Laboratories that separate proteins on chromatography columns need the outflow shared into test tubes over many hours, often overnight. They need a rotary fraction collector: a bench machine that turns a load of tubes under an outlet and changes tube on a signal or by time. They own, run and repair it themselves, so it must come apart for washing by hand, and its wearing parts must be changeable with ordinary tools.

When the tubes run out, the liquid must go to waste through a 10 mm hose, not over the bench. The machine works on a bench or in a cold room, at 4 to 40 °C, among splashes of salt buffer. A hand caught in the moving parts must be able to stop them.

It takes 1/16 inch delivery tubing, a mains lead to IEC 60320 (C14 inlet), a 15-way D connector for the pump, and bare wires for recorder and valve.

We expect to sell 3,000 a year. The maker has machining, sheet-metal, paint and assembly shops, and regular suppliers of castings, forgings, mouldings, extrusions, pressings, springs, rubber, glass, sintered parts and electronics.

| Target | Limit |
|---|---|
| Tubes in one load | at least 80 |
| Tube sizes | 10 to 18 mm across, 50 to 180 mm long |
| Filled tubes carried | 5 kg |
| Tube change | within 1 s |
| Drops | fall inside the tube, at every size |
| Downward push on the outlet's support | 20 N without slipping |
| Space in use, over rigid parts | 350 wide, 450 deep, 450 mm high |
| Mass | at most 6.5 kg |
| Supply | 230 V, 15 W; also 100, 120, 220 and 240 V |
| Works cost | at most 400 euros |

**Design reasoning**

**What eighty tubes in 350 mm demand**

An 18 mm tube needs a pitch of about 20 mm. Eighty in one ring make a circle of 80 × 20 / π = 509 mm, which is too wide. The tubes must fill an area, so the outlet must also move inward.

| Choice | Alternative | Why it loses |
|---|---|---|
| One spiral of tubes, outlet on a swinging arm | Concentric rings | The arm must jump at each ring's end, so it needs its own drive |
| Arm sprung inward, leaning on the tubes | Motor on the arm | A second motor, driver and position sensor, against the cost limit |
| Roller on the bowl's wall | Gearmotor under the bowl's centre | It occupies the place of the waste drain |
| Cast base | Folded sheet | Sockets, bosses and a drained gutter become added parts |

The spiral starts at radius 127.5 mm and closes by 24.3 mm a turn. At a pitch of 20.3 mm it holds 95 places of 18.5 mm and ends near radius 38.

**Turning 5 kg, and stopping it**

Bowl, rack and tubes weigh about 5.9 kg, or 58 N. They ride on a nylon washer at a mean radius of 11.2 mm: 58 × 0.25 × 0.0112 = 0.16 N m.

The 10.5 mm silicone sleeve on the 142 mm wall gives 27 to 1, so a 270 rpm gearmotor turns the bowl at 60 degrees/s. The motor's 0.06 N m would give 1.6 N m at the bowl, but the sleeve slips first. The drive spring pulls along the line from roller to bowl axis with 5 N: 5 × 0.8 × 0.142 = 0.57 N m. That moves a full bowl, and 4 N at the wall stops it.

The roller shaft runs in a bronze bush in the swinging plate, 28 mm below the middle of the contact. The motor's front bearing, about 23 mm further down, still has to hold 5 × 28 / 23 = 6 N sideways; its life under that load is to be tested.

Only the shorted motor, through the sleeve, and the washer's friction brake the bowl. With 0.055 kg m² they slow it at (0.57 + 0.16) / 0.055 = 13 rad/s². From 60 degrees/s the outer track runs on by 5 mm; from 45 by 3 mm. The motor is therefore pulsed down to 45 degrees/s on the outer track.

**An arm that needs no motor**

The arm pivots 160 mm from the bowl's axis, and its outlet is 161 mm out, so it reaches from the outer track to the centre. An open torsion spring of 18 N mm/rad, wound half a turn, gives 57 N mm at the inner stop and 73 N mm at 52 degrees. That is 0.35 to 0.45 N at the outlet, less roughly 12 N mm of friction: half under the hub, half in the bearings, which take the side pull of the spring's leg. Closing the sensor's switch takes 0.15 × 9.6 / 6.1 = 0.24 N at the tube, plus about 0.1 N to bend the flap's hinge: more than the 0.28 N left at the inner stop. The spring must therefore go into its second hole, which adds about 0.08 N; whether that closes the switch surely is to be tested.

A hinged sensor leans on each tube's outer side. The next tube lifts it off, which opens its switch, then closes it again; this ends the step. After the last tube the arm swings to the middle, over the funnel.

For loading, the arm is pushed outward over a ramped tooth, where a 4.5 N spring holds it down. This place lies at 74 degrees: the arm clears the outer tubes by 5 mm, and the machine is 346 mm wide; at 83 degrees it would be 370. The tooth's ramp of 55 degrees begins to lift the arm at 53 degrees of swing, past the 52 of the outer track; a ramp of 40 would begin at 50. A second tooth, at 111 degrees, holds the arm clear of the bowl for washing.

**Tubes from 50 to 180 mm**

Three discs stand in the bowl. Short tubes stand on the support, 42 mm above the bowl's foot. For long ones the support comes out, the guide drops to its ledge and the tubes stand on the floor at 6.7 mm. Tube tops then lie between 92 and 186.7 mm, a range of 94.7 mm. The arm's head travels 111.8 mm on its post.

A spring leaf presses each tube inward into a V, the same way as the sensor pushes, so a 10 mm tube stands upright too, though it is held with less force than an 18 mm one.

The head is a slit clamp on a 15 mm post. A dog-point screw in the post's groove keeps it from turning. At 0.5 N m the M6 bolt pulls 0.5 / (0.2 × 0.006) = 420 N, part of which goes into bending the jaws.

**Waste and spills**

The funnel's spout reaches 3.5 mm into the hollow spindle, so the drain needs no rotating seal. A brazed spigot takes the hose, which lies in a gutter, its top 6.5 mm below the bowl's wall; the gutter drains over the side. The roller's slot has a 2.5 mm dam under a turning collar.

**What the main pieces are made of**

| Pieces | Material and process | Reason, and what it asks |
|---|---|---|
| Base shell | Aluminium A380, die-cast, machined | 3 mm walls, 2 degrees of draft |
| Bottom plate, panels, swing plate | Steel or aluminium sheet, laser-cut, some bent | Many cutouts without press tools |
| Bowl, three discs | Polypropylene, moulded | Resists buffer; ribs and drafted places |
| Bracket, knob, arm, cover, sensor body | PA6-GF30, moulded | Stiff and light; cored to thin walls |
| Bushes, collar, spring cup; thrust washer | Acetal; PA6, moulded | Bushes and washer run against steel |
| Spindle, spigot | Stainless 316, turned, brazed | Carry salty waste |
| Roller shaft, pivot pin | Stainless 303, turned | Coaxial steps |
| Post | 6063-T6, extruded, ends turned | Bore and groove come with the section |
| Tube clips | Stainless 301 strip, stamped | 285,000 a year |
| Sleeve, hose | Silicone tube, cut | No tool |

Mass decides the base metal. Deck and walls come to roughly (290 × 370 + 1,320 × 79) × 3 mm = 0.63 dm³: 1.7 kg in aluminium, 4.2 kg in zinc. Zinc would take the machine to about 8 kg.

Motor, transformer, mains fittings, connectors, display and standard fasteners are bought.

**Mains below, one lead above**

Inlet, fuse, two-pole switch and selectors sit on the rear panel. They feed a 15 VA transformer with taps at 20, 120 and 240 V. Mains tabs are sleeved, and plate, panel and shell have separate earth leads.

The sensor's 4 mm lead rises through the post. Its slack hangs outside in a 234 mm loop, so height changes never drag it through the post. A screwed bar squeezes the jacket to 3.2 mm and keeps pull off the plug.

**Putting it together, and taking it apart**

1. Spindle, post and drive go into the shell, then the keypad.
2. The wired chassis closes it from below.
3. The rack goes into the bowl, and the bowl onto the spindle with the roller held aside.
4. Arm, springs and pivot pin are built into the bracket, which slides onto the post; then the lead is plugged in and the arm's cover closed.

With the arm in its outer parking place, the bowl lifts straight off, passing the bracket's lower lug by about 1.7 mm; in the inner one the arm overlaps the bowl's rim by about 4 mm. The roller's sleeve then pulls off by hand.

**Check against the brief**

| Target | Verdict |
|---|---|
| 80 tubes | Met: 95 |
| Tube sizes | Met: places of 18.5 mm with sprung Vs; 94.7 of 111.8 mm travel used, with 0.8 mm left at the top. To be tested: the sensor's 0.5 mm of room between 18 mm tubes that stand 106 mm out of the holder |
| 5 kg | Drive met when dry: 0.16 N m needed, 0.57 available. A wet sleeve needs a friction of 0.16 / (5 × 0.142) = 0.23, to be measured. Rack sag, estimated at 0.5 mm and 1.3 after creep, to be tested |
| Change within 1 s | Met by calculation: about 0.6 s on the inner track, once the arm's spring is in its second hole |
| Drops inside the tube | To be tested at every size: a 4 mm drop has 2.4 mm of room in a 10 mm tube and 2 mm in an 18 mm one. First the spread of the run-on, up to 4 mm at radius 95, has to be worked in |
| 20 N push | To be tested: about 60 N estimated, 24 N at the largest play |
| Space | Met: 300 × 379 × 400 mm while collecting, with the knob at its highest, and 346 mm wide while loading; lifting the bowl off takes 427, over the 350, and stays open |
| Mass | Met: 5.5 kg |
| Supply | Met: four settings, with 230 V on the 240 V one; running load 15 × 0.45 + 5 × 0.15 = 7.5 W before losses |
| Stopped by hand | Met: slips at 4 N at the wall |
| Washing | Met: the bowl comes off by hand |
| Repair with ordinary tools | Met for the sleeve; to be tested for the arm's springs, which a pressed pin holds, and for the snapped-in bushes and the roller's pressed one |
| Waste to a 10 mm hose | Not yet: the 10 mm hose is drawn to end about 50 mm outside the base, and must be longer to reach a vessel |
| Connections | Met: C14, DA-15, terminals, 1/16 inch holder |
| Change by signal or time | Not shown: keys and connectors are drawn, the control software isn't in the model yet |
| 4 to 40 °C and splashes | To be tested; the base's inner heat at 40 °C has to be worked out |
| 400 euros | Not costed, which must be done for 3,000 a year before release; the motorless arm, friction drive and moulded rack serve it |

These weak spots stay open:

- The sensor touches the tube's side, so the centre shifts by 9 − 5 = 4 mm over the sizes, and there is no size selector. An outlet midway would be 2 mm off the centre of a 10 mm tube, and a 4 mm drop would clear its wall by only 0.4 mm. The outlet therefore stands over the centre of a 10 mm tube, which with a 0.6 mm wall leaves the drop 4.4 − 2 = 2.4 mm each way. An 18 mm tube takes the drops 4 mm off its centre; with a 1 mm wall it leaves them 8 − 4 − 2 = 2 mm.
- At its highest, the clamp has 8.5 of its 11 mm on the post, which must grow by 2.5 mm to fill it.
- In its outer parking place the arm reaches about 281 mm left of the bowl's axis, which makes the machine 427 mm wide while the bowl is lifted off for washing. The bowl lifts off only with the arm in that place. Whether washing counts as use is a question to the buyer, not yet answered.
- There is no stop button; the mains switch cuts the drive. The buyer must still say if that will do.

design.py (build123d, millimetres) builds the pieces and their assembly, and ends with product, the parts list, where each made piece names the folder of its shop programs. Its other words: bodies: what moves as one, the first standing still; joins: how the copies of a body hold; joints: a tree, each at 0 in the pose drawn; after: joints that move first; holds_by: the pair that keeps a setting, or hand, or load; lifts_off: kept on by its weight, or free to be pulled out; stops: copies that meet at the end of a range; couples: gears, screws, belts and cables; followers: pushed along until they touch; springs: their two ends; cables: drawn only; order: each copy with the way it comes from, and how far; show: about six seconds of the product at work; comes_out: pulls right out; limbs: a latch, tab or flap that bends as part of its piece; carries: the load of its use; yearly: how many are made in a year; spec: the ratings, loads, sizes and flows of such a product; turn: leaves its place by turning; drives: what moves each axis; tools: tool points with their payload. Part 1 of 4:

FILE: design.py
"""Rotary fraction collector: a sprung roller turns a bowl of tubes under an arm that follows their spiral."""

import functools
from math import asin, atan2, cos, degrees, dist, hypot, pi, radians, sin, tan

from build123d import *


# Base shell
BASE_W = 290
BASE_D = 370
FOOT_H = 5
DECK_Z = 84
BASE_DRAFT = 2
BASE_WALL = 3
BASE_EDGE_R = 3
CEILING_Z = DECK_Z - BASE_WALL
RECESS_X = (-106.5, 66.5)
RECESS_TOP = 69.5
SLOPE_Y, SLOPE_ANGLE, SLOPE_MID = 300, 35, 42  # sloping front
KEY_WINDOW = (198, 52)
GASKET, GASKET_R, GASKET_W, GASKET_T, GASKET_SEAT = (209, 64), (5, 3), 4.3, 1.5, 1  # foam, squeezed by a third in its seat
SHEET = 1.5
FLOOR_Z = FOOT_H + SHEET
FLOOR_SCREWS = [(side * 131, y) for y in (90, 210, 330) for side in (-1, 1)]
FEET = [(side * 125, y) for y in (28, 348) for side in (-1, 1)]
LEDGE_X, DECK_RIB = 130, (2.2, 8)
PANEL_STOPS_X = (-85, 0, 55)

# Post
POST_AT = (-120, 22.5)
POST_D, POST_BORE = 15, 6.8
SOCKET_D, POST_PLAY = 14.8, 0.04
POST_FOOT_Z, POST_TOP_Z, POST_CHAMFER = 51, 385, 0.5
SOCKET_Z = 45
POST_COLLAR_D, POST_COLLAR_H = 23, 2
GROOVE_W, GROOVE_MOUTH, GROOVE_FLOOR = 2.8, 4, 4.85
POST_DOWEL_AT, POST_DOWEL_SEAT = (POST_AT[0], POST_AT[1] - 6.15), 2.48
POST_SCREW_L, POST_SCREW_HEAD, POST_SCREW_BORE, POST_SCREW_NECK = 18, 5, 5, 6.4

# Spindle and drain
BOWL_AT = (0, 142)
HOSE_D, HOSE_BORE, HOSE_ANGLE = 10, 7, 192
HOSE_FROM, HOSE_TO = 14.5, 198
SPINDLE_Z, PAD_H = 78, 6
SUMP_D, GUTTER_W, GUTTER_Z = 32, 12, 76.5  # the hose lies sunk in the deck, 6.5 under the bowl
HOSE_NIPS, HOSE_NIP_D, HOSE_SQUEEZE = (60, 125), 3.6, 0.8
FLANGE_D, FLANGE_H = 26, 16
SPINDLE_H, SPINDLE_BORE, PILOT_D, STUD_D, STUD_L = 79, 8, 13, 12, 20
JOURNAL_D, JOURNAL_PLAY = (16, 14), 0.2  # lower and upper
SPINDLE_DOWEL_R, SPINDLE_DOWEL_SEAT = 10, 2.97
SPIGOT_D, SPIGOT_BORE, SPIGOT_SEAT, SPIGOT_L, SPIGOT_NECK, SPIGOT_BARB = 7, 5, 8, 18, 7.5, 8.3
BRAZE_GAP = 0.06
THRUST_H = 1.5
BUSH_WALL, BUSH_L, BUSH_PRESS, BEAD, BEAD_Z = 2, 8, 0.06, 0.35, 3
SNAP_ROOM = 0.25  # behind a bush that is home on its shoulder

# Bowl and rack; heights count from the bowl's foot
BOWL_Z = 94.5
BOWL_R, BOWL_H, BOWL_WALL, BOWL_DRAFT = 142, 86, 2.3, 1
BAND_R, BAND_H = 145.5, 10
SKIRT_H, BOWL_FLOOR = 4, 2.7
SPOKES, SPOKE_T, SPOKE_DROP = 24, 1.6, 4  # deepest at the hub
HUB_R, HUB_H = 25, 81
HUB_FOOT = SPINDLE_Z + FLANGE_H + THRUST_H - BOWL_Z
LOWER_BUSH_Z, UPPER_BUSH_Z = HUB_FOOT + 0.5, 52
SPOUT_Z = 59
FUNNEL_NOTCH_ANGLE = -10
GATE_R = 33
RIB_ANGLE, RIB_COUNT, RIB_T = 87, 4, 2
RIB_TOP_R = 137.5
RIB_SEAT_R, RIB_LEDGE_R, RIB_SIDE_R = 135, 131.5, 138
KEY_RIB_ANGLE, KEY_RIB = 225, (1.2, 3)  # lets the discs in one way round only
SUPPORT_Z, GUIDE_Z = 39.5, 49.5  # set for tubes of 50 to 85 mm; for longer ones the guide takes the support's place
HOLDER_Z, HOLDER_T, DISC_T = 76.5, 4, 2.5
SUPPORT_RING_H, HUB_STEP_R = 8, 27.8
LIP = 0.65
PLACES, PLACE_D, PLACE_PITCH, FIRST_PLACE_ANGLE = 95, 18.5, 20.3, 27
SEAT_ANGLE, SEAT_R = 105, 4.75  # the V on the inner side of a place
SPIRAL_R, SPIRAL_LEAD = 127.5, 24.3
CUTOUT_TURN = -18.6  # brings the first rib between two clips again
HOOP_OUT, HOOP_T, HOOP_ARC, HOOP_END, WEB_T = 12.9, 1.2, 45, 1280, 1  # a hoop between the tracks and a web between each two places
HOLDER_GRID, GUIDE_GRID = (18, 0.6, -260), (6, 1.5, -210)  # depth, draft, and the turn at which the hoop starts, clear of the bowl's ribs
CLIP_OUT, CLIP_SLOT, CLIP_SLOTS = 10.3, (1.1, 4), (-5, 5)
CLIP_T, CLIP_W, CLIP_TIP_W, CLIP_BEND_R, CLIP_SEAT, CLIP_BARB = 0.12, 17, 3, 1, 2, 0.15
CLIP_LEAF = [(4, 32), (6, 44), (12, -50), (1.3, 0)]  # each length, and the bend at its end

# Drive
SLEEVE_D, SLEEVE_BORE, SLEEVE_L, SLEEVE_Z = 10.5, 6.4, 15.5, 93
ROLLER_ANGLE = -43.7
ROLLER_OUT = BOWL_R + SLEEVE_D / 2
ROLLER_D, ROLLER_TOP_Z = 7, 111
ROLLER_JOURNAL_D, ROLLER_PLAY, ROLLER_SHOULDER_Z = 8, 0.1, 88.5
COLLAR_D, COLLAR_H, COLLAR_Z = 20, 6, 87
SLOT_LIP = (2.2, 2.5)  # wall and height of the dam round the roller's slot
SWING_L, SWING_RANGE, SWING_OVERRUN = 35, 8, 1.5
SWING_T, SWING_Z, SWING_H, SWING_BEND_Y, SWING_HALF = 2, 51, 19.4, -14, 18
SHOULDER_D, SHOULDER_L = 5, 20
SPRING_EYE, SPRING_EYE_D, ANCHOR_OUT, ANCHOR_D, DRIVE_SPRING_D, DRIVE_SPRING_WIRE = (0, 13), 2, 70, 4, 6, 0.6
ROLLER_HUB_D, ROLLER_HUB_Z, SET_SCREW_Z = 11, (54.5, 67.5), 59
ROLLER_BUSH, ROLLER_BUSH_PRESS = (11, 2.5, 14, 5), 0.05  # seat and collar, diameter and length
ROLLER_BUSH_LAND, ROLLER_BUSH_RELIEF = 3.5, 8.5  # the shaft runs only in the collar, which the press doesn't close
MOTOR_D, MOTOR_L, MOTOR_PILOT, MOTOR_HOLES = 33, 42, 12, 26
MOTOR_SHAFT_D, MOTOR_SHAFT_L, MOTOR_FLAT = 5, 12, 2
MOTOR_RPM = 270

# Bracket; sizes count from the post's axis and the bracket's foot
BRACKET_Z, BRACKET_H, BRACKET_W, BRACKET_WALL = 239, 93, 30.4, 2.8
BRACKET_REAR, BRACKET_BACK = -26.5, -8
BRACKET_PARTING = -9
BRACKET_BORE = POST_D + 0.35
CLAMP_BORE = POST_D + 0.2  # the slit upper lug fits the post more closely than the lower one
LOW_LUG_H, TOP_LUG_Z, TOP_LUG_H, LUG_R = 11.5, 80.5, (11, 8), 10
PIVOT = (-6.5, 21)  # lower lug and arm stand 1.5 outside the bowl's rim, so that the bowl lifts off past them
LUG_END = PIVOT[1] + LUG_R
LUG_NOSES = ([(14.4, 17, 6), (0.4, LUG_END, 6), (-14.7, LUG_END, 6)], [(14.25, LUG_END, 4), (-14.25, LUG_END, 4)])  # corners and their radii, lower and upper
LUG_FLOOR = 2.8
CLAMP_Y, CLAMP_Z, CLAMP_R, CLAMP_SEAT_X = -12, 84.5, 7, -20.5
SLIT_W, SLIT_Z, SLIT_END_R = 1.6, 71, 0.9
SLIT_REACH = 25  # the slit runs on in front of the post, so that the jaws give to the knob
VALVE_BOSS_X, VALVE_BOSS_Z = 6, 81
GUIDE_BOSS_Z, GUIDE_BORE_L = 5.5, 9
HEIGHT_RANGE = [-54.8, 57]  # tubes of 50 mm take -38.5, tubes of 180 mm take 56.2
KNOB_D, KNOB_H, KNOB_RIM_Z, KNOB_HUB_D, KNOB_LOBES, KNOB_BOLT_Z = 39, 12, 1, 14, 6, 3.5
KNOB_RIBS, KNOB_RIB_T = 3, 1.5
CLAMP_BOLT_L, NUT_POCKET = 40, 6.4

# Arm; sizes count from the pivot and the arm's underside
PIN_D, PIN_SEAT, PIN_JOURNALS, PIN_PLAY = 6, 5.95, (7, 5.8), 0.2  # journals lower and upper, greased
PIN_L, PIN_FOOT_Z, PIN_HEAD, PIN_KNURL, PIN_CENTRE = 88.5, 0.5, (10, 1.2), (18, 26), 2
ARM_Z, ARM_ANGLE = 251, 37.4
ARM_L, ARM_W, ARM_WALL = 175, 24, 2.2
ROOT_R, ROOT_L, ROOT_H = 13, 20, 27
ARM_H, ARM_KNEE = (25, 21.5), 106
ARM_SWING, ARM_LIFT, PARK_ANGLES = 115, 2.5, (74, 111)  # for loading, and for lifting the bowl off; the outer track takes 52
RING_T, PAWL_T, PAWL_LAND, PAWL_GAP, RING_PEG_D, RING_PEG_R = 3.2, 2, 0.6, 0.3, 4.4, 7.7
TOOTH_R, TOOTH_H, TOOTH_LAND, TOOTH_FLANKS = 8, 1.6, 0.5, (55, 55)  # ramps outward and back; the inner tooth begins to lift the arm at 53
COIL_R, COIL_WIRE, COIL_TURNS, COIL_BEND_R, COIL_LEG = 7, 1.1, 17.5, 2.2, 3
SPRING_HOLE_ANGLES = (110, 70)  # light and strong setting
CUP_D, CUP_BORE, CUP_FLOOR, CUP_SPIGOT = 12, 9, 1.5, 1.5
HOLD_SPRING_D, HOLD_SPRING_WIRE = 8.8, 0.6
LEAD_X, LEAD_D = 48, 4
GRIP_X, GRIP_Z, GRIP_GAP, GRIP_BAR, GRIP_SCREW_PITCH = 84, 9.5, 3.2, (5.6, 15.6, 2.5), 10  # a screwed bar squeezes the lead's jacket by a fifth
WELL_X, WELL_FLOOR, COVER_T = 110, (2, 4), 1.5
COVER_SCREW_X, ARM_BOARD, ARM_BOARD_X, BOSS_TOP = 132, (34, 17), 130, 7
OUTLET_AT, TUBING_HOLDER_D = (160.8, -4), 5  # over the centre of a 10 mm tube that touches the sensor

# Sensor; sizes count from its shaft and the arm's underside, x with the tubes' travel, y away from them
SENSOR_AT = (154, 4.75)
SENSOR_TURN = -12  # between the slopes of the outer and the inner track
SENSOR_X, SENSOR_Z, SENSOR_STEP, SENSOR_T, FACE_T = (-5, 17), (-31, 1.5), (4.3, -2.5), 5, 1
NOSE = [(0, 2.3), (2, 0.8), (6, 0)]  # run and rise: a steep tip that catches a tube, and a shallow ramp that the tube lifts
NOSE_T, BODY_HEEL = 0.7, -3.8
BLADE_Z, BLADE_BACK, BLADE_TAPER = -20, 1.4, (3, 0.8)  # the lower end is thinned, and tapers to the nose: it passes between tracks of 18 mm tubes with 0.5 to spare
SENSOR_POST, SENSOR_PIN_X = 4.4, 9.5
SENSOR_SHAFT_D, SENSOR_BOSS_TOP, SENSOR_PIN_D = 5, 11, 2.4
SENSOR_RANGE = 7  # it gives way if a leaning tube of the next track touches its back
SENSOR_SWITCH, SENSOR_SWITCH_AT, SENSOR_FLOOR = (3.5, 6), (12, -12.5), 1
FACE_PEGS, FACE_PEG_D, FACE_HEAD = [(-1.2, -4), (-1.2, -17)], 1.4, (3, 0.5)
FACE_HINGE, FLAP_GAP = (2.4, 2, 0.2), 1.3  # hinge: place, land, thickness
SPRING_PEG_AT, HOOK_TOP, SENSOR_SPRING_D, SENSOR_SPRING_WIRE = (169, -7), 8.6, 3.2, 0.3
FLAT_CABLE_AT, FLAT_CABLE_W, FLAT_CABLE_HOLE = (5.8, -0.55), 2.5, (3.4, 2.8)  # four ways at 0.5

# Rear panel; places on its face are (x, z), those of the screws in its foot (x, y)
PANEL_Y, PANEL_X, PANEL_TOP, PANEL_FOOT = 14, (-108, 69), 77, 22
PANEL_BRIM = 45  # the top flange, which bears on three stops under the deck
PANEL_SCREWS = [(x, 29) for x in (-95, -20, 55)]
FUSE_AT, FUSE_HOLE = (-89, 53), 12.7
FUSE_FLAT = 11.7  # across the flat that keeps the holder from turning
ROCKER_AT, ROCKER_HOLE = (-89, 31.5), (22, 19)
INLET_AT, INLET_HOLE = (-56.5, 32), (27.5, 20)  # IEC 60320 C14
TAP_SWITCH_AT, TAP_SWITCH_HOLE, TAP_SWITCH_SCREWS = (-56.5, 55.5), 10, 34
SELECTOR_AT, SELECTOR_HOLE = (21.5, 56), 18
SELECTOR_KEY = (3, 10.3)  # width and reach of the key notch
REMOTE_AT, REMOTE_HOLE, REMOTE_SCREWS = (-9, 28), (28.5, 11), 33.3  # DA-15
TERMINALS_AT, TERMINALS, TERMINAL_PITCH = (40.5, 29.5), (45.7, 18), 5.08
TERMINAL_ROWS, TERMINAL_PIN, TERMINAL_HOLE = 7.62, (0.8, 0.8, 3.5), 1.3  # two solder pins a pole, in line with the wire
SPACERS_AT, SPACER_L = [(-36, 42), (15, 44)], 6

# Electrics inside the base
BOARD_T, PANEL_BOARD_T = 1.6, 2
MAIN_BOARD_AT, MAIN_BOARD, MAIN_BOARD_HOLES, MAIN_BOARD_Z = (25, 205), (140, 90), (130, 80), FOOT_H + 8
MAIN_PLUGS = {"supply": (-58, -20), "motor": (52, -36), "sensor": (-40, -36), "keys": (20, 36), "rear": (8, -35)}
REAR_PLUG_AT = (-10, 40)
TRANSFORMER_AT, TRANSFORMER_HOLES = (-65, 125), 68
EARTH_AT, PANEL_EARTH_AT, SHELL_EARTH_AT, EARTH_BOSS_Z = (-30, 88), (-48, 29), (45, 112), 69
LUG_T, WASHER_T, NUT_H = 0.8, 0.5, 3.2  # M4 ring lug, toothed washer and nut
LEAD_CLAMP_AT, LEAD_CLAMP_HOLE, LEAD_CLAMP_H = (-118, 150), 4.8, 5.5
MAINS_WIRE, LOOM_D, LOOM_BORE, LOOM_X, LOOM_Y, LOOM_CLAMPS_X = 1.8, 5.5, 4.5, (-46, 8), 52, (-38, 0)
KEY_PANEL, KEY_PANEL_HOLES = (226, 80), [(217, 44), (72, 72)]
KEY_BOARD, KEY_BOARD_HOLES, KEY_BOARD_GAP = (192, 49), (184, 41), 8.5
KEYS_X, KEY_PITCH, KEY_GRID, KEY = 28, (14.5, 17), (8, 2), (11, 11)
DISPLAY_X, DISPLAY = -60, (50.3, 19, 8)
KEY_PLUG_AT = (-60, -17)

UP = (Align.CENTER, Align.CENTER, Align.MIN)
CUT = Mode.SUBTRACT


def rise(run, angle):
    return run * tan(radians(angle))


def polar(r, angle, about=(0, 0)):
    return (about[0] + r * cos(radians(angle)), about[1] + r * sin(radians(angle)))


def corners(size, about=(0, 0)):
    return [(about[0] + i * size[0] / 2, about[1] + j * size[1] / 2) for j in (-1, 1) for i in (-1, 1)]


ROLLER_AT = polar(ROLLER_OUT, ROLLER_ANGLE, BOWL_AT)
SWING_ANGLE = ROLLER_ANGLE + 90
SWING_PIVOT_AT = polar(SWING_L, SWING_ANGLE, ROLLER_AT)
SWING_BOSS_Z = SWING_Z + SHOULDER_L
DRIVE_SPRING_Z = SWING_Z + SWING_H - SWING_T / 2
DRIVE_SPRING_FROM = SPRING_EYE[1] + SPRING_EYE_D / 2 - DRIVE_SPRING_WIRE - 0.2  # the round hook bears on the edges of the eye
DRIVE_SPRING_L = ANCHOR_OUT + ANCHOR_D / 2 + DRIVE_SPRING_WIRE - DRIVE_SPRING_FROM  # from the eye round the far side of the anchor
ANCHOR_AT = polar(ANCHOR_OUT, SWING_ANGLE + 90, ROLLER_AT)
ANCHOR_BOSS_Z = DRIVE_SPRING_Z + 3.5
SLOT_ENDS = [polar(SWING_L, SWING_ANGLE + 180 + turn, SWING_PIVOT_AT) for turn in (-SWING_OVERRUN, SWING_RANGE - 0.8)]
SLOT_W = ROLLER_JOURNAL_D + 1
SPINDLE_DOWEL_AT = polar(SPINDLE_DOWEL_R, HOSE_ANGLE + 180, BOWL_AT)
PIVOT_AT = (POST_AT[0] + PIVOT[0], POST_AT[1] + PIVOT[1])
HUB_Z = BRACKET_Z + LOW_LUG_H + RING_T - ARM_Z
SPRING_LEG_R = hypot(COIL_R, COIL_BEND_R)
SPRING_LEG_LEAD = degrees(atan2(COIL_BEND_R, COIL_R))
ARM_SPRING_ANGLE = SPRING_HOLE_ANGLES[0] + 360 * COIL_TURNS + 2 * SPRING_LEG_LEAD - ARM_ANGLE
COIL_Z = (ARM_Z + ROOT_H + 1.5, BRACKET_Z + TOP_LUG_Z - 1.5)
CUP_Z = ARM_Z + ROOT_H
CUP_L = BRACKET_Z + TOP_LUG_Z - CUP_Z - ARM_LIFT - 0.1
HOLD_SPRING_Z = BRACKET_Z + PIN_FOOT_Z + PIN_HEAD[1]
HOLD_SPRING_L = BRACKET_Z + LOW_LUG_H - LUG_FLOOR - HOLD_SPRING_Z
SENSOR_PIN_AT = polar(SENSOR_PIN_X, SENSOR_TURN, SENSOR_AT)
SENSOR_SPRING_L = dist(SPRING_PEG_AT, SENSOR_PIN_AT) + SENSOR_PIN_D + 2 * SENSOR_SPRING_WIRE  # round the far sides of both pins
SENSOR_SPRING_ANGLE = degrees(atan2(SENSOR_PIN_AT[1] - SPRING_PEG_AT[1], SENSOR_PIN_AT[0] - SPRING_PEG_AT[0]))
KEYS = [(KEYS_X + (i - (KEY_GRID[0] - 1) / 2) * KEY_PITCH[0], (j - (KEY_GRID[1] - 1) / 2) * KEY_PITCH[1]) for j in range(KEY_GRID[1]) for i in range(KEY_GRID[0])]
KEY_PANEL_SCREWS = [at for size in KEY_PANEL_HOLES for at in corners(size)]
LOOM_CLAMPS = [(x, LOOM_Y) for x in LOOM_CLAMPS_X]
LOOM_Z = PANEL_TOP - SHEET - LEAD_CLAMP_H
TERMINAL_POLES = [(k - 3.5) * TERMINAL_PITCH for k in range(8) if k % 3 != 2]
TERMINAL_PINS = [(x, side * TERMINAL_ROWS / 2) for x in TERMINAL_POLES for side in (-1, 1)]

REAR = Plane(origin=(0, PANEL_Y, 0), x_dir=(1, 0, 0), z_dir=(0, -1, 0))
SLOPE = Plane(origin=(0, *polar(SLOPE_MID, -SLOPE_ANGLE, (SLOPE_Y, DECK_Z))), x_dir=(-1, 0, 0), z_dir=(0, *polar(1, 90 - SLOPE_ANGLE)))


def rod(d, z0, z1, at=((0, 0),), draft=0, on=Plane.XY, mode=Mode.ADD):
    """Round bosses or holes from z0 to z1 of a plane: d across at z1, growing toward z0 by the draft."""
    h, root = abs(z1 - z0), d + 2 * rise(abs(z1 - z0), draft)
    low, high = (root, d) if z0 < z1 else (d, root)
    with Locations(*[on.location * Pos(x, y, min(z0, z1)) for x, y in at]):
        Cone(low / 2, high / 2, h, align=UP, mode=mode) if draft else Cylinder(d / 2, h, align=UP, mode=mode)


def slab(size, z0, z1, at=((0, 0),), r=0, draft=0, on=Plane.XY, mode=Mode.ADD):
    """Rectangular pads or pockets from z0 to z1 of a plane: of that size at z0, narrowing toward z1 by the draft."""
    base = on.offset(z0) if z1 > z0 else on.offset(z0).reverse()
    with BuildSketch(base) as outline:
        with Locations(*[tuple(base.to_local_coords(on.from_local_coords((x, y, z0))))[:2] for x, y in at]):
            RectangleRounded(*size, r) if r else Rectangle(*size)
    extrude(outline.sketch, amount=abs(z1 - z0), taper=draft, mode=mode)


def prism(points, z0, z1, on=Plane.XY, mode=Mode.ADD):
    """A polygon of a plane, extruded from z0 to z1."""
    with BuildSketch(on.offset(z0)) as outline:
        Polygon(*points, align=None)
    extrude(outline.sketch, amount=z1 - z0, dir=on.z_dir, mode=mode)


def turned(points, mode=Mode.ADD):
    """A profile of (radius, z) or (radius, z, corner radius), revolved about Z."""
    with BuildSketch(Plane.XZ) as profile:
        Polygon(*[p[:2] for p in points], align=None)
        for r, z, blend in (p for p in points if len(p) == 3):
            fillet(profile.vertices().sort_by_distance((r, z, 0))[0], blend)
    revolve(profile.sketch, Axis.Z, mode=mode)


def rib(outline, t, tip, root, draft=0.6):
    """A drafted rib in the XZ plane, t thick at height tip and growing toward height root."""
    half = t / 2 + rise(abs(root - tip), draft)
    with BuildPart() as part:
        prism(outline, -half - 1, half + 1, Plane.XZ)
        prism([(-t / 2, tip), (t / 2, tip), (half, root), (-half, root)], -400, 400, Plane.YZ, Mode.INTERSECT)
    return part.part


def hexagon(af, z0, z1, on=Plane.XY, mode=Mode.ADD):
    prism([polar(af / 2 / cos(pi / 6), 60 * k) for k in range(6)], z0, z1, on, mode)


def drill_point(d, z, way, at=((0, 0),)):
    """The cone that a 118 degree drill leaves beyond depth z."""
    with Locations(*[Location((x, y, z), (0 if way > 0 else 180, 0, 0)) for x, y in at]):
        Cone(d / 2, 0, 0.3 * d, align=UP, mode=CUT)


# ---------------------------------------------------------------- base

FLOOR_TAP = (3, 2.5, 9, 12)  # thread, tap drill, thread depth, drill depth
BOSS_TAP = (4, 3.3, 8, 10)
ANCHOR_TAP = (3, 2.5, 6, 8)
SHELL_TAPS = [*[(at, FLOOR_Z, FLOOR_TAP) for at in FLOOR_SCREWS], (SWING_PIVOT_AT, SWING_BOSS_Z, BOSS_TAP), (SHELL_EARTH_AT, EARTH_BOSS_Z, BOSS_TAP), (ANCHOR_AT, ANCHOR_BOSS_Z, ANCHOR_TAP)]


@functools.cache
def shell_body(inset=0):
    """The base's outer form, or the room inside it."""
    drop = 1 if inset else 0
    with BuildPart() as part:
        size = [s - 2 * inset + 2 * rise(drop, BASE_DRAFT) for s in (BASE_W, BASE_D)]
        slab(size, FOOT_H - drop, DECK_Z - inset, [(0, BASE_D / 2)], draft=BASE_DRAFT)
        split(bisect_by=SLOPE.offset(-inset), keep=Keep.BOTTOM)
        fillet([e for e in part.edges() if e.center().Z > FOOT_H + 1], BASE_EDGE_R / 2 if inset else BASE_EDGE_R)
    return part.part


def stiffener(length, size=DECK_RIB):
    """A rib under the deck, along x, blended into it."""
    tip, root = CEILING_Z - size[1], size[0] / 2 + rise(size[1], 2)
    side = [(size[0] / 2, tip), (root, CEILING_Z), (root + 2, CEILING_Z), (root + 2, CEILING_Z + 1)]
    with BuildPart() as part:
        with BuildSketch(Plane.YZ) as section:
            Polygon(*side, *[(-y, z) for y, z in reversed(side)], align=None)
            fillet([section.vertices().sort_by_distance((y, CEILING_Z, 0))[0] for y in (-root, root)], 1)
        extrude(amount=length)
    return part.part


def deck_boss(d, tip, draft):
    """A boss under the deck, blended into it."""
    root = d / 2 + rise(CEILING_Z - tip, draft)
    with BuildPart() as part:
        turned([(0, tip), (d / 2, tip), (root, CEILING_Z, 1), (root + 2, CEILING_Z), (root + 2, CEILING_Z + 1), (0, CEILING_Z + 1)])
    return part.part


def gutter():
    """The room sunk in the deck for spindle and hose, along x; it drains over the side, under the hose."""
    top, half = DECK_Z + 1, GUTTER_W / 2
    lean, nip = rise(top - GUTTER_Z, 3), (HOSE_D - HOSE_SQUEEZE + HOSE_NIP_D) / 2
    with BuildPart() as part:
        turned([(0, GUTTER_Z), (SUMP_D / 2, GUTTER_Z, 1), (SUMP_D / 2 + lean, top), (0, top)])
        with BuildSketch(Plane.YZ) as section:
            Polygon((-half, GUTTER_Z), (half, GUTTER_Z), (half + lean, top), (-half - lean, top), align=None)
            fillet(section.vertices().group_by(Axis.Y)[0], 1)
        extrude(amount=HOSE_TO)
        rod(FLANGE_D + 0.4, GUTTER_Z, SPINDLE_Z, draft=5, mode=CUT)
        rod(HOSE_NIP_D, GUTTER_Z, top, [(x, side * nip) for x in HOSE_NIPS for side in (-1, 1)], 2, mode=CUT)
    return part.part


def roller_slot(width, z):
    with BuildSketch(Plane.XY.offset(z)) as outline:
        SlotCenterPoint([(a + b) / 2 for a, b in zip(*SLOT_ENDS)], SLOT_ENDS[1], width)
    return outline.sketch


def gasket_seat():
    """The step round the key window; its walls stand in the die's line of draw."""
    with BuildPart() as part:
        size = (GASKET[0] + 0.6, (GASKET[1] + 1.2) * cos(radians(SLOPE_ANGLE)))
        slab(size, 30, DECK_Z, [(0, SLOPE.offset(-GASKET_SEAT / 2).origin.Y)], 3, mode=Mode.ADD)
        split(bisect_by=SLOPE.offset(-GASKET_SEAT))
    return part.part


@functools.cache
def shell_casting():
    """The base shell with its cast features, before any hole."""
    left, right = RECESS_X
    top = CEILING_Z + 1
    lean = rise(top - FOOT_H, 0.8)
    tie = rib([(0, FLOOR_Z), (14, FLOOR_Z), (14, top), (0, top)], 1.8, FLOOR_Z, top, 0.7)
    ledge = rib([(0, FLOOR_Z), (9, FLOOR_Z), (10.5, top), (0, top)], 1.8, FLOOR_Z, top, 0.7)
    brace = rib([(9, SOCKET_Z + 3), (24, SOCKET_Z + 3), (24, top), (9, top)], 2, SOCKET_Z + 3, top, 1)
    gusset = rib([(9, SOCKET_Z + 3), (12, SOCKET_Z + 3), (40, top), (9, top)], 2, SOCKET_Z + 3, top, 1)
    brim = PANEL_Y + PANEL_BRIM + 0.15
    stop = rib([(brim + 2.5, PANEL_TOP - 6), (brim + 9, PANEL_TOP - 6), (brim + 15, top), (brim - 0.1, top), (brim, PANEL_TOP - SHEET)], 2.6, PANEL_TOP - 6, top, 2)
    ribs = [(polar(17, a, BOWL_AT), a, stiffener(length)) for a, length in ((0, 127), (90, 139), (270, BOWL_AT[1] - 17 - brim - 5))]
    ribs.append((BOWL_AT, HOSE_ANGLE, stiffener(BASE_W / 2 + 6, (GUTTER_W + 2 * BASE_WALL, DECK_Z - GUTTER_Z))))
    sunk, seat = gutter(), gasket_seat()
    lip, slot = roller_slot(SLOT_W + 2 * SLOT_LIP[0], DECK_Z), roller_slot(SLOT_W, CEILING_Z)
    bosses = [(BOWL_AT, deck_boss(SUMP_D + 2 * BASE_WALL, SPINDLE_Z - PAD_H, 2)), (SWING_PIVOT_AT, deck_boss(9, SWING_BOSS_Z, 2)), (ANCHOR_AT, deck_boss(7.5, ANCHOR_BOSS_Z, 2)), (SHELL_EARTH_AT, deck_boss(9, EARTH_BOSS_Z, 2))]
    with BuildPart() as inside:
        # Cheeks and header of the connector recess
        for x, way in ((left, -1), (right, 1)):
            prism([(x, FOOT_H), (x + way * 2.4, FOOT_H), (x + way * (2.4 + lean), top), (x - way * lean, top)], -PANEL_Y, 0, Plane.XZ)
        prism([(11, RECESS_TOP + 2), (PANEL_Y, RECESS_TOP + 2), (PANEL_Y, top), (10.5, top)], left, right, Plane.YZ)
        prism([(0, FOOT_H), (PANEL_Y - 0.1 - lean, FOOT_H), (PANEL_Y - 0.1, top), (0, top)], -BASE_W, BASE_W, Plane.YZ, Mode.INTERSECT)
        # Screw bosses and ledges for the bottom plate
        rod(7, top, FLOOR_Z, FLOOR_SCREWS, 1)
        with Locations(*[Location((x, y, 0), 0 if x > 0 else 180) for x, y in FLOOR_SCREWS]):
            add(tie)
        with Locations(Location((-LEDGE_X, 0, 0), 90), Location((LEDGE_X, 0, 0), 90)):
            add(ledge)
        # Post socket
        rod(21, top, SOCKET_Z, [POST_AT], 1.5)
        with Locations(Location((*POST_AT, 0), 180)):
            add(brace)
        with Locations(Location((*POST_AT, 0), 90)):
            add(gusset)
        # Bosses of the spindle, the drive and the earth lead, the ribs out from the spindle's and the gutter's wall
        for at, part in bosses:
            with Locations((*at, 0)):
                add(part)
        for at, angle, part in ribs:
            with Locations(Location((*at, 0), angle)):
                add(part)
        # Stops behind the rear panel's top flange, and bosses of the key panel
        with Locations(*[Location((x, 0, 0), 90) for x in PANEL_STOPS_X]):
            add(stop)
        rod(7, -BASE_WALL + 0.5, -BASE_WALL - 2.5, KEY_PANEL_SCREWS, 40, SLOPE)
        add(shell_body(), mode=Mode.INTERSECT)
    with BuildPart() as part:
        add(shell_body())
        add(shell_body(BASE_WALL), mode=CUT)
        slant = rise(RECESS_TOP - FOOT_H, 0.8)
        prism([(left, FOOT_H), (right, FOOT_H), (right - slant, RECESS_TOP), (left + slant, RECESS_TOP)], -8, 1, Plane.XZ, CUT)
        add(inside.part)
        rod(POST_COLLAR_D - 3, DECK_Z, DECK_Z + POST_COLLAR_H, [POST_AT], 37)
        with Locations(Location((*BOWL_AT, 0), HOSE_ANGLE)):
            add(sunk, mode=CUT)
        extrude(lip, amount=SLOT_LIP[1], taper=5)
        extrude(slot, amount=BASE_WALL + SLOT_LIP[1], taper=-1.5, mode=CUT)
        add(seat, mode=CUT)
        window_y = SLOPE.offset(-BASE_WALL / 2).origin.Y
        slab((KEY_WINDOW[0] + 3, KEY_WINDOW[1] * cos(radians(SLOPE_ANGLE)) + 3), 30, DECK_Z, [(0, window_y)], 4, 2, mode=CUT)
    return part.part


def make_base_shell():
    with BuildPart() as part:
        add(shell_casting())
        top = DECK_Z + POST_COLLAR_H
        rod(SOCKET_D, POST_FOOT_Z, top, [POST_AT], mode=CUT)
        rod(SOCKET_D, top, top - 0.5, [POST_AT], 45, mode=CUT)
        rod(8.4, SOCKET_Z, POST_FOOT_Z, [POST_AT], mode=CUT)
        rod(POST_DOWEL_SEAT, SOCKET_Z, POST_FOOT_Z, [POST_DOWEL_AT], mode=CUT)
        rod(PILOT_D, SPINDLE_Z - PAD_H, SPINDLE_Z, [BOWL_AT], mode=CUT)
        rod(PILOT_D, SPINDLE_Z, SPINDLE_Z - 0.5, [BOWL_AT], 45, mode=CUT)
        rod(3.1, SPINDLE_Z - PAD_H, SPINDLE_Z, [SPINDLE_DOWEL_AT], mode=CUT)
        for at, z, (thread, core, deep, drilled) in SHELL_TAPS:
            rod(thread, z, z + deep, [at], mode=CUT)
            rod(core, z, z + drilled, [at], mode=CUT)
            drill_point(core, z + drilled, 1, [at])
        rod(3, 0, -BASE_WALL - 3, KEY_PANEL_SCREWS, on=SLOPE, mode=CUT)
    return part.part


TRANSFORMER_SCREWS = [(TRANSFORMER_AT[0] + side * TRANSFORMER_HOLES / 2, TRANSFORMER_AT[1]) for side in (-1, 1)]
MAIN_BOARD_SCREWS = corners(MAIN_BOARD_HOLES, MAIN_BOARD_AT)


def make_bottom_plate():
    half, back = BASE_W / 2 - BASE_WALL - 0.6, BASE_WALL + 0.6
    left, right = RECESS_X[0] - 3.2, RECESS_X[1] + 3.2
    with BuildPart() as part:
        with BuildSketch() as plate:
            Polygon((-half, back), (left, back), (left, PANEL_Y + 0.5), (right, PANEL_Y + 0.5), (right, back), (half, back), (half, BASE_D - back), (-half, BASE_D - back), align=None)
            fillet(plate.vertices(), 1.5)
        extrude(amount=SHEET)
        rod(3.4, 0, SHEET, FLOOR_SCREWS + PANEL_SCREWS, mode=CUT)
        rod(4.2, 0, SHEET, MAIN_BOARD_SCREWS, mode=CUT)
        rod(5.4, 0, SHEET, TRANSFORMER_SCREWS, mode=CUT)
        rod(4, 0, SHEET, [EARTH_AT], mode=CUT)
        rod(LEAD_CLAMP_HOLE, 0, SHEET, [LEAD_CLAMP_AT], mode=CUT)
        with BuildSketch():  # air slots by the transformer and the main board
            with Locations((TRANSFORMER_AT[0], TRANSFORMER_AT[1] + 48), (MAIN_BOARD_AT[0], MAIN_BOARD_AT[1] + 70)):
                with GridLocations(7, 1, 6, 1):
                    SlotOverall(30, 2.5, rotation=90)
        extrude(amount=SHEET, mode=CUT)
    return part.part


TAP_SWITCH_SCREWS_AT = [(TAP_SWITCH_AT[0] + side * TAP_SWITCH_SCREWS / 2, TAP_SWITCH_AT[1]) for side in (-1, 1)]
REMOTE_SCREWS_AT = [(REMOTE_AT[0] + side * REMOTE_SCREWS / 2, REMOTE_AT[1]) for side in (-1, 1)]


def d_outline(size, r):
    """The outline of a D-subminiature shell, wide side up."""
    w, h = size[0] / 2, size[1] / 2
    with BuildSketch() as outline:
        Polygon((-w + rise(h, 10), -h), (w - rise(h, 10), -h), (w + rise(h, 10), h), (-w - rise(h, 10), h), align=None)
        fillet(outline.vertices(), r)
    return outline.sketch


def make_rear_panel():
    remote = d_outline((REMOTE_HOLE[0] - 1.5, REMOTE_HOLE[1]), 2.5)
    with BuildPart() as part:
        with BuildSketch(Plane.YZ.offset(PANEL_X[0])) as section:
            y, low, high = PANEL_Y, FLOOR_Z + SHEET, PANEL_TOP - SHEET
            Polygon((y, FLOOR_Z), (y + PANEL_FOOT, FLOOR_Z), (y + PANEL_FOOT, low), (y + SHEET, low), (y + SHEET, high), (y + PANEL_BRIM, high), (y + PANEL_BRIM, PANEL_TOP), (y, PANEL_TOP), align=None)
            fillet(section.vertices().group_by(Axis.X)[1], SHEET)
            fillet(section.vertices().group_by(Axis.X)[0], 2 * SHEET)
        extrude(amount=PANEL_X[1] - PANEL_X[0])
        with BuildSketch(REAR):
            for places, d in (([FUSE_AT], FUSE_HOLE), ([TAP_SWITCH_AT], TAP_SWITCH_HOLE), ([SELECTOR_AT], SELECTOR_HOLE), (TAP_SWITCH_SCREWS_AT, 4.5), (REMOTE_SCREWS_AT + SPACERS_AT, 2.7)):
                with Locations(*places):
                    Circle(d / 2)
            for at, size in ((ROCKER_AT, ROCKER_HOLE), (INLET_AT, INLET_HOLE), (TERMINALS_AT, [s + 0.8 for s in TERMINALS])):
                with Locations(at):
                    RectangleRounded(*size, 0.5)
            with Locations(REMOTE_AT):
                add(remote)
            with Locations((FUSE_AT[0], FUSE_AT[1] + FUSE_HOLE / 2 - FUSE_FLAT)):
                Rectangle(FUSE_HOLE, 2, align=(Align.CENTER, Align.MAX), mode=CUT)
            with Locations(SELECTOR_AT):
                RectangleRounded(*SELECTOR_KEY, 0.4, align=(Align.CENTER, Align.MIN))
        extrude(amount=-SHEET, mode=CUT)
        rod(4.2, FLOOR_Z, FLOOR_Z + SHEET, PANEL_SCREWS, mode=CUT)
        rod(4, FLOOR_Z, FLOOR_Z + SHEET, [PANEL_EARTH_AT], mode=CUT)
        rod(LEAD_CLAMP_HOLE, PANEL_TOP - SHEET, PANEL_TOP, LOOM_CLAMPS, mode=CUT)
    return part.part


def make_key_panel():
    with BuildPart() as part:
        slab(KEY_PANEL, 0, SHEET, r=4)
        slab([s + 0.8 for s in KEY], 0, SHEET, KEYS, 1.9, mode=CUT)
        slab((DISPLAY[0] - 2, DISPLAY[1] - 1), 0, SHEET, [(DISPLAY_X, 0)], 1.5, mode=CUT)
        rod(3.4, 0, SHEET, KEY_PANEL_SCREWS, mode=CUT)
        rod(4.2, 0, SHEET, corners(KEY_BOARD_HOLES), mode=CUT)
    return part.part


def make_key_gasket():
    with BuildPart() as part:
        slab(GASKET, 0, GASKET_T, r=GASKET_R[0])
        slab([s - 2 * GASKET_W for s in GASKET], 0, GASKET_T, r=GASKET_R[1], mode=CUT)
    return part.part


KEYMAT = (KEY_GRID[0] * KEY_PITCH[0] + 4, KEY_GRID[1] * KEY_PITCH[1] + 4)
KEY_SWITCH_H, KEY_GAP = 5.1, 0.2


def make_keymat():
    with BuildPart() as part:
        slab(KEYMAT, -KEY_BOARD_GAP - 0.3, 0, [(KEYS_X, 0)], 3)
        slab([s - 3.6 for s in KEYMAT], -KEY_BOARD_GAP - 0.3, -0.8, [(KEYS_X, 0)], 1.2, mode=CUT)
        slab(KEY, 0, SHEET + 2, KEYS, 1.5, 3)
        rod(4, -0.8, KEY_SWITCH_H + KEY_GAP - KEY_BOARD_GAP, KEYS, 3)
    return part.part


def make_display_filter():
    with BuildPart() as part:
        slab((DISPLAY[0] + 7, DISPLAY[1] + 9), 0, 1, r=2)
    return part.part


def make_main_board():
    with BuildPart() as part:
        slab(MAIN_BOARD, 0, BOARD_T, r=2)
        rod(3.2, 0, BOARD_T, corners(MAIN_BOARD_HOLES), mode=CUT)
    return part.part


def make_key_board():
    with BuildPart() as part:
        slab(KEY_BOARD, 0, PANEL_BOARD_T, r=2)
        rod(3.2, 0, PANEL_BOARD_T, corners(KEY_BOARD_HOLES), mode=CUT)
    return part.part


def make_connector_board():
    with BuildPart() as part:
        with BuildSketch() as outline:
            Polygon((-40, 17), (66, 17), (66, 41), (20, 41), (20, 47), (-40, 47), align=None)
            fillet(outline.vertices(), 1.5)
        extrude(amount=PANEL_BOARD_T)
        rod(2.7, 0, PANEL_BOARD_T, SPACERS_AT, mode=CUT)
        rod(TERMINAL_HOLE, 0, PANEL_BOARD_T, [(TERMINALS_AT[0] + x, TERMINALS_AT[1] + y) for x, y in TERMINAL_PINS], mode=CUT)
    return part.part


def make_arm_board():
    with BuildPart() as part:
        slab(ARM_BOARD, 0, BOARD_T, r=1.5)
        rod(2.7, 0, BOARD_T, [(COVER_SCREW_X - ARM_BOARD_X, 0)], mode=CUT)
    return part.part


# ---------------------------------------------------------------- drive

MOTOR_SCREWS = [(-MOTOR_HOLES / 2, 0), (MOTOR_HOLES / 2, 0)]


def make_swing_plate():
    with BuildPart() as part:
        for z, front in ((0, 12), (SWING_H - SWING_T, SPRING_EYE[1] + 3)):
            with BuildSketch(Plane.XY.offset(z)) as leg:
                Polygon((-SWING_HALF, SWING_BEND_Y), (SWING_HALF, SWING_BEND_Y), (SWING_HALF, SWING_BEND_Y + 4), (SWING_L + 6.5, -5.5), (SWING_L + 6.5, 5.5), (5, front), (-8, front), (-SWING_HALF - 2, 6), (-SWING_HALF - 2, -6), (-SWING_HALF, SWING_BEND_Y + 4), align=None)
                fillet(leg.vertices().filter_by_position(Axis.Y, -7, 20), 4)
            extrude(amount=SWING_T)
        with BuildSketch(Plane.YZ) as web:
            for inset, mode in ((0, Mode.ADD), (SWING_T, CUT)):
                with Locations((SWING_BEND_Y, SWING_H / 2)):
                    RectangleRounded(4 * SWING_T - 2 * inset + 0.002, SWING_H - 2 * inset, 2 * SWING_T - inset, mode=mode)
            with Locations((SWING_BEND_Y, SWING_H / 2)):
                Rectangle(20, 40, align=(Align.MIN, Align.CENTER), mode=CUT)
        extrude(amount=SWING_HALF, both=True)
        rod(SHOULDER_D + 0.05, 0, SWING_H, [(SWING_L, 0)], mode=CUT)
        rod(MOTOR_PILOT + 0.4, 0, SWING_T, mode=CUT)
        rod(3.4, 0, SWING_T, MOTOR_SCREWS, mode=CUT)
        rod(ROLLER_BUSH[0], SWING_H - SWING_T, SWING_H, mode=CUT)
        rod(6.5, SWING_H - SWING_T, SWING_H, MOTOR_SCREWS, mode=CUT)
        rod(SPRING_EYE_D, SWING_H - SWING_T, SWING_H, [SPRING_EYE], mode=CUT)
    return part.part


ROLLER_L = ROLLER_TOP_Z - ROLLER_HUB_Z[0]
ROLLER_HUB_L = ROLLER_HUB_Z[1] - ROLLER_HUB_Z[0]
ROLLER_STEM_L = ROLLER_TOP_Z - ROLLER_SHOULDER_Z
ROLLER_DOME, ROLLER_BORE_L = 2, 9.5

def make_roller_shaft():
    r, journal, hub, shoulder = ROLLER_D / 2, (ROLLER_JOURNAL_D - ROLLER_PLAY) / 2, ROLLER_HUB_D / 2, ROLLER_L - ROLLER_STEM_L
    with BuildPart() as part:
        with BuildSketch(Plane.XZ):
            with BuildLine():
                Polyline((0, ROLLER_L), (0, 0), (hub - 0.4, 0), (hub, 0.4), (hub, ROLLER_HUB_L - 0.4), (hub - 0.4, ROLLER_HUB_L), (journal, ROLLER_HUB_L), (journal, shoulder), (r, shoulder), (r, ROLLER_L - ROLLER_DOME))
                TangentArc((0, ROLLER_L), (r, ROLLER_L - ROLLER_DOME), tangent=(1, 0))
            make_face()
        revolve(axis=Axis.Z)
        rod(MOTOR_SHAFT_D, 0, ROLLER_BORE_L, mode=CUT)
        rod(MOTOR_SHAFT_D - 0.2, 0, ROLLER_BORE_L + 1, mode=CUT)
        drill_point(MOTOR_SHAFT_D - 0.2, ROLLER_BORE_L + 1, 1)
        rod(MOTOR_SHAFT_D, 0, 0.3, draft=45, mode=CUT)
        rod(3, 0, -hub, [(0, SET_SCREW_Z - ROLLER_HUB_Z[0])], on=Plane.XZ, mode=CUT)  # M3
    return part.part


def make_roller_bush():
    seat, seat_l, collar, collar_l = ROLLER_BUSH
    r, relief, tight, land = ROLLER_JOURNAL_D / 2, ROLLER_BUSH_RELIEF / 2, (seat + ROLLER_BUSH_PRESS) / 2, collar_l - ROLLER_BUSH_LAND
    with BuildPart() as part:
        turned([(relief + 0.3, -seat_l), (seat / 2 - 0.3, -seat_l), (tight, -seat_l + 0.4), (tight, 0), (collar / 2, 0), (collar / 2, collar_l), (r, collar_l), (r, land), (relief, land - 0.15), (relief, -seat_l + 0.3)])
    return part.part


def make_roller_collar():
    """Roofs the deck's slot and its dam; it is captive between the shaft's shoulder and the sleeve."""
    r, bore, foot = COLLAR_D / 2, ROLLER_D / 2 - 0.045, ROLLER_SHOULDER_Z - COLLAR_Z
    with BuildPart() as part:
        turned([(bore + 0.15, foot), (5.4, foot), (r - 1.2, 0.4), (r - 1.1, 0), (r, 0), (r - 0.05, 1.3, 0.5), (4.6, 3.4), (4.5, COLLAR_H), (bore, COLLAR_H), (bore, foot + 0.4)])
    return part.part


def make_drive_sleeve():
    with BuildPart() as part:
        rod(SLEEVE_D, 0, SLEEVE_L)
        rod(SLEEVE_BORE, 0, SLEEVE_L, mode=CUT)
    return part.part


def coil(d, wire, length):
    with BuildPart() as part:
        rod(d, 0, length)
        rod(d - 2 * wire, 0, length, mode=CUT)
    return part.part


def hooked_coil(d, wire, length, twist=0):
    r = (d - wire) / 2
    with BuildPart() as part:
        rod(d, d, length - d)
        rod(d - 2 * wire, 0, length, mode=CUT)
        for end, way, turn in ((wire / 2, 1, 0), (length - wire / 2, -1, twist)):
            with BuildLine(Plane.XZ.rotated((0, 0, turn))) as hook:
                Line((-r, end + way * (2 * r + wire)), (-r, end + way * r))
                ThreePointArc((-r, end + way * r), (0, end), (r, end + way * r))
            with BuildSketch(Plane.XY.offset(end + way * (2 * r + wire))), Locations(polar(-r, turn)):
                Circle(0.49 * wire)
            sweep(path=hook.line)
    return part.part


def make_drive_spring():
    return hooked_coil(DRIVE_SPRING_D, DRIVE_SPRING_WIRE, DRIVE_SPRING_L, 90)


# ---------------------------------------------------------------- spindle and drain

SPINDLE_STEP, SPINDLE_DRAIN_Z, SPINDLE_DOWEL_L = 31, 2, 5
SPINDLE_RELIEF = (9.4, -5.8, -3)


def make_spindle():
    low, high = [d / 2 for d in JOURNAL_D]
    stud, pilot, flange = STUD_D / 2, PILOT_D / 2 - 0.02, FLANGE_D / 2
    relief, r0, r1 = SPINDLE_RELIEF
    with BuildPart() as part:
        turned([(0, -STUD_L), (stud - 1.3, -STUD_L), (stud, -STUD_L + 1.3), (stud, r0), (relief / 2, r0), (relief / 2, r1), (pilot, r1), (pilot, 0), (flange - 0.4, 0), (flange, 0.4), (flange, FLANGE_H - 0.4), (flange - 0.4, FLANGE_H),
                (low, FLANGE_H), (low, SPINDLE_STEP), (high, SPINDLE_STEP + 3), (high, SPINDLE_H - 2), (high - 1, SPINDLE_H), (0, SPINDLE_H)])
        rod(SPINDLE_BORE, SPINDLE_DRAIN_Z, SPINDLE_H, mode=CUT)
        drill_point(SPINDLE_BORE, SPINDLE_DRAIN_Z, -1)
        rod(SPINDLE_BORE, SPINDLE_H, SPINDLE_H - 0.5, draft=45, mode=CUT)
        rod(SPIGOT_D, 0, flange, [(0, HOSE_D / 2)], on=Plane.YZ, mode=CUT)
        rod(SPINDLE_DOWEL_SEAT, 0, SPINDLE_DOWEL_L, [(-SPINDLE_DOWEL_R, 0)], mode=CUT)
        drill_point(SPINDLE_DOWEL_SEAT, SPINDLE_DOWEL_L, 1, [(-SPINDLE_DOWEL_R, 0)])
    return part.part


def make_drain_spigot():
    seat, neck, barb = (SPIGOT_D - BRAZE_GAP) / 2, SPIGOT_NECK / 2, SPIGOT_BARB / 2
    with BuildPart() as part:
        turned([(SPIGOT_BORE / 2, -SPIGOT_SEAT), (seat - 0.3, -SPIGOT_SEAT), (seat, -SPIGOT_SEAT + 0.8), (seat, 0), (4.75, 0), (4.75, 1.5), (neck, 1.5), (neck, SPIGOT_L - 6), (barb, SPIGOT_L - 6), (barb, SPIGOT_L - 5.5), (neck - 0.6, SPIGOT_L), (SPIGOT_BORE / 2, SPIGOT_L)])
    return part.part


def make_drain_hose():
    with BuildPart() as part:
        rod(HOSE_D, 0, HOSE_TO - HOSE_FROM)
        rod(HOSE_BORE, 0, HOSE_TO - HOSE_FROM, mode=CUT)
    return part.part


def make_thrust_washer():
    with BuildPart() as part:
        rod(FLANGE_D - 1, 0, THRUST_H)
        rod(JOURNAL_D[0] + 0.4, 0, THRUST_H, mode=CUT)
    return part.part


def bead(r, z, room=0):
    """The points of the low bead that snaps a bush into its seat, or of its groove, which has room behind the catch."""
    return [(r, z - 1 - room), (r + BEAD, z - 0.4 - room), (r + BEAD, z + 0.4), (r, z + 1.6)]


def bush(journal):
    bore, out = (journal + JOURNAL_PLAY) / 2, (journal + BUSH_PRESS) / 2 + BUSH_WALL
    with BuildPart() as part:
        turned([(bore + 0.6, 0), (out, 0), *bead(out, BEAD_Z), (out, BUSH_L - 1), (out - 0.3, BUSH_L), (bore, BUSH_L), (bore, 0.6)])
    return part.part


def make_lower_bush():
    return bush(JOURNAL_D[0])


def make_upper_bush():
    return bush(JOURNAL_D[1])


# ---------------------------------------------------------------- bowl and rack

def bowl_inside(z):
    return BOWL_R - BOWL_WALL + rise(z, BOWL_DRAFT)


def hub_outside(z):
    return HUB_R + rise(HUB_H - z, BOWL_DRAFT)


def track(turn, out=0):
    return polar(SPIRAL_R + out - SPIRAL_LEAD * turn / 360, FIRST_PLACE_ANGLE + turn)


def spiral():
    """How far round the spiral each tube place lies, from the first to the last, evenly spaced."""
    turn, turns = 0, [0]
    while len(turns) < PLACES:
        turn += 0.01
        if dist(track(turn), track(turns[-1])) >= PLACE_PITCH:
            turns.append(turn)
    return turns


PLACE_TURNS = spiral()
TUBE_PLACES = [track(turn) for turn in PLACE_TURNS]
PLACE_SITES = [Location(at, degrees(atan2(at[1], at[0]))) for at in TUBE_PLACES]  # x points outward


def make_bowl():
    floor, band, wall = SKIRT_H + BOWL_FLOOR, BOWL_H - BAND_H, BOWL_WALL
    low, high = [d / 2 + BUSH_WALL for d in JOURNAL_D]
    seat = UPPER_BUSH_Z + BUSH_L
    lip_z, lip_r, ramp = HOLDER_Z + HOLDER_T + LIP + 0.05, RIB_TOP_R - 0.35 - LIP, LIP + 0.35  # the lip's underside slopes at 45 degrees, so that the core strips out
    lean = lambda r, height: r - rise(height, 0.6)
    stepped = rib([(lean(RIB_LEDGE_R, SUPPORT_Z), SKIRT_H + 1), (BOWL_R - 1, SKIRT_H + 1), (BOWL_R + 1, BOWL_H - 0.5), (bowl_inside(BOWL_H), BOWL_H - 0.5), (lip_r, lip_z + 0.5), (lip_r, lip_z), (RIB_TOP_R, lip_z - ramp), (RIB_TOP_R - 0.05, HOLDER_Z),
                   (RIB_SEAT_R + 0.4, HOLDER_Z), (RIB_SEAT_R - 0.05, SUPPORT_Z), (RIB_LEDGE_R, SUPPORT_Z)], RIB_T, BOWL_H, SKIRT_H, 0.55)
    side_step = rib([(lean(RIB_SIDE_R, GUIDE_Z), SKIRT_H + 1), (BOWL_R - 1, SKIRT_H + 1), (BOWL_R - 0.5, GUIDE_Z), (RIB_SIDE_R, GUIDE_Z)], RIB_T + 0.6, GUIDE_Z, SKIRT_H, 0.55)
    spoke = rib([(HUB_R + 0.5, -SPOKE_DROP), (BOWL_R / 2, -SPOKE_DROP), (BOWL_R - 1.5, 0), (BOWL_R - 1.5, SKIRT_H + 1), (HUB_R + 0.5, SKIRT_H + 1)], SPOKE_T, -SPOKE_DROP, SKIRT_H + 1, 1)
    step_z, key_z = SUPPORT_Z - SUPPORT_RING_H, HOLDER_Z + HOLDER_T
    hub_step = rib([(HUB_R, SKIRT_H + 1), (HUB_STEP_R + rise(step_z, 0.6), SKIRT_H + 1), (HUB_STEP_R, step_z), (HUB_R, step_z)], 1.6, step_z, SKIRT_H, 0.55)
    key = rib([(bowl_inside(z) + out, z) for out, z in ((-KEY_RIB[1], SKIRT_H + 1), (1, SKIRT_H + 1), (1, key_z), (-KEY_RIB[1], key_z - 2))], KEY_RIB[0], key_z, SKIRT_H, 0.55)
    fin = rib([(11.5, 12), (HUB_R, 12), (HUB_R - 1, 77), (11.5, 69)], 1.3, 12, 77, 0.55)
    with BuildPart() as part:
        turned([(BOWL_R - wall, 0), (BOWL_R, 0, 1.2), (BOWL_R + rise(band, BOWL_DRAFT), band), (BAND_R - 0.2, band, 0.6), (BAND_R, BOWL_H), (bowl_inside(BOWL_H), BOWL_H, 0.8), (bowl_inside(floor), floor, 1.2),
                (hub_outside(floor), floor, 1.2), (HUB_R, HUB_H, 0.5), (HUB_R - 1.5, HUB_H), (13, 71.5), (2.2, 68.5), (2, SPOUT_Z), (3.1, SPOUT_Z), (3.3, 66),
                (high - 0.7, 67), (high - 0.6, seat), (high, seat), *bead(high, UPPER_BUSH_Z + BEAD_Z, SNAP_ROOM)[::-1], (high, UPPER_BUSH_Z - SNAP_ROOM), (high + 0.22, UPPER_BUSH_Z - 1),
                (low - 0.35, LOWER_BUSH_Z + BUSH_L), (low, LOWER_BUSH_Z + BUSH_L), *bead(low, LOWER_BUSH_Z + BEAD_Z, SNAP_ROOM)[::-1], (low, HUB_FOOT + 0.4), (low + 0.4, HUB_FOOT), (low + 2, HUB_FOOT),
                (low + 2.65, 68.5), (HUB_R - wall + 0.1, 76), (hub_outside(-SPOKE_DROP) - wall, -SPOKE_DROP), (hub_outside(0) - 0.2, -SPOKE_DROP), (hub_outside(0), SKIRT_H), (BOWL_R - wall - 0.1, SKIRT_H)])
        with PolarLocations(0, RIB_COUNT, RIB_ANGLE):
            add(stepped)
            add(fin)
            add(hub_step)
            with Locations((0, RIB_T - 0.1, 0)):
                add(side_step)
        with PolarLocations(0, 1, KEY_RIB_ANGLE):
            add(key)
        with PolarLocations(0, SPOKES):
            add(spoke)
        rod(4.5, SKIRT_H + 1, -SPOKE_DROP, [(GATE_R, 0)], 2)  # gate pad
        slab((14, 14), HUB_H + 1, HUB_H - 2.5, [(HUB_R, 0)], draft=10, on=Plane.XY.rotated((0, 0, FUNNEL_NOTCH_ANGLE)), mode=CUT)
    return part.part


def disc_outline(z, notch_r, l_shaped):
    """A rack disc that fits the bowl at height z: a cutout at each rib and at the key, and a second set for the other tube length."""
    with BuildSketch() as outline:
        Circle(bowl_inside(z) - 0.35)
        for turn in (0, CUTOUT_TURN):
            with PolarLocations(0, RIB_COUNT, RIB_ANGLE + turn):
                with Locations((notch_r, 0)):
                    Rectangle(10, RIB_T + (1.5 if z < HOLDER_Z else 0.7), align=(Align.MIN, Align.CENTER), mode=CUT)
                if turn in l_shaped:
                    with Locations((RIB_SIDE_R - 0.5, 0)):
                        Rectangle(10, 2 * RIB_T - 0.2, align=(Align.MIN, Align.MIN), mode=CUT)
            with PolarLocations(bowl_inside(z) - KEY_RIB[1] - 0.5, 1, KEY_RIB_ANGLE + turn):
                Rectangle(10, KEY_RIB[0] + 2, align=(Align.MIN, Align.CENTER), mode=CUT)
    return outline.sketch


def make_tube_support():
    """It rests on the four ledges at the wall and on four steps at the hub."""
    outline, low = disc_outline(SUPPORT_Z, RIB_SEAT_R - 0.4, [0]), -SUPPORT_RING_H
    spoke = rib([(28, low), (40, low), (RIB_LEDGE_R - 4, -4), (RIB_LEDGE_R - 3, 1), (28, 1)], 1.6, low, 1, 1)
    with BuildPart() as part:
        extrude(outline, amount=DISC_T)
        rod(2 * hub_outside(SUPPORT_Z) + 5, 0, low, draft=1)
        with PolarLocations(0, 2 * RIB_COUNT, RIB_ANGLE):
            add(spoke)
        rod(2 * hub_outside(SUPPORT_Z) + 1, low, DISC_T, draft=1, mode=CUT)
    return part.part


def tube_place(height, draft):
    """The room of one place: round on its outer side, and a V on its inner side, in which a tube of any size stands upright."""
    half = SEAT_ANGLE / 2
    with BuildPart() as part:
        with BuildSketch(Plane.XY.offset(height)) as outline:
            with BuildLine():
                arc = CenterArc((0, 0), PLACE_D / 2, -90 - half, 180 + SEAT_ANGLE)
                Polyline(arc @ 1, (-PLACE_D / 2 / sin(radians(half)), 0), arc @ 0)
            make_face()
            fillet(outline.vertices().sort_by(Axis.X)[0], SEAT_R)
        extrude(-outline.sketch.face(), amount=height, taper=-draft)
    return part.part
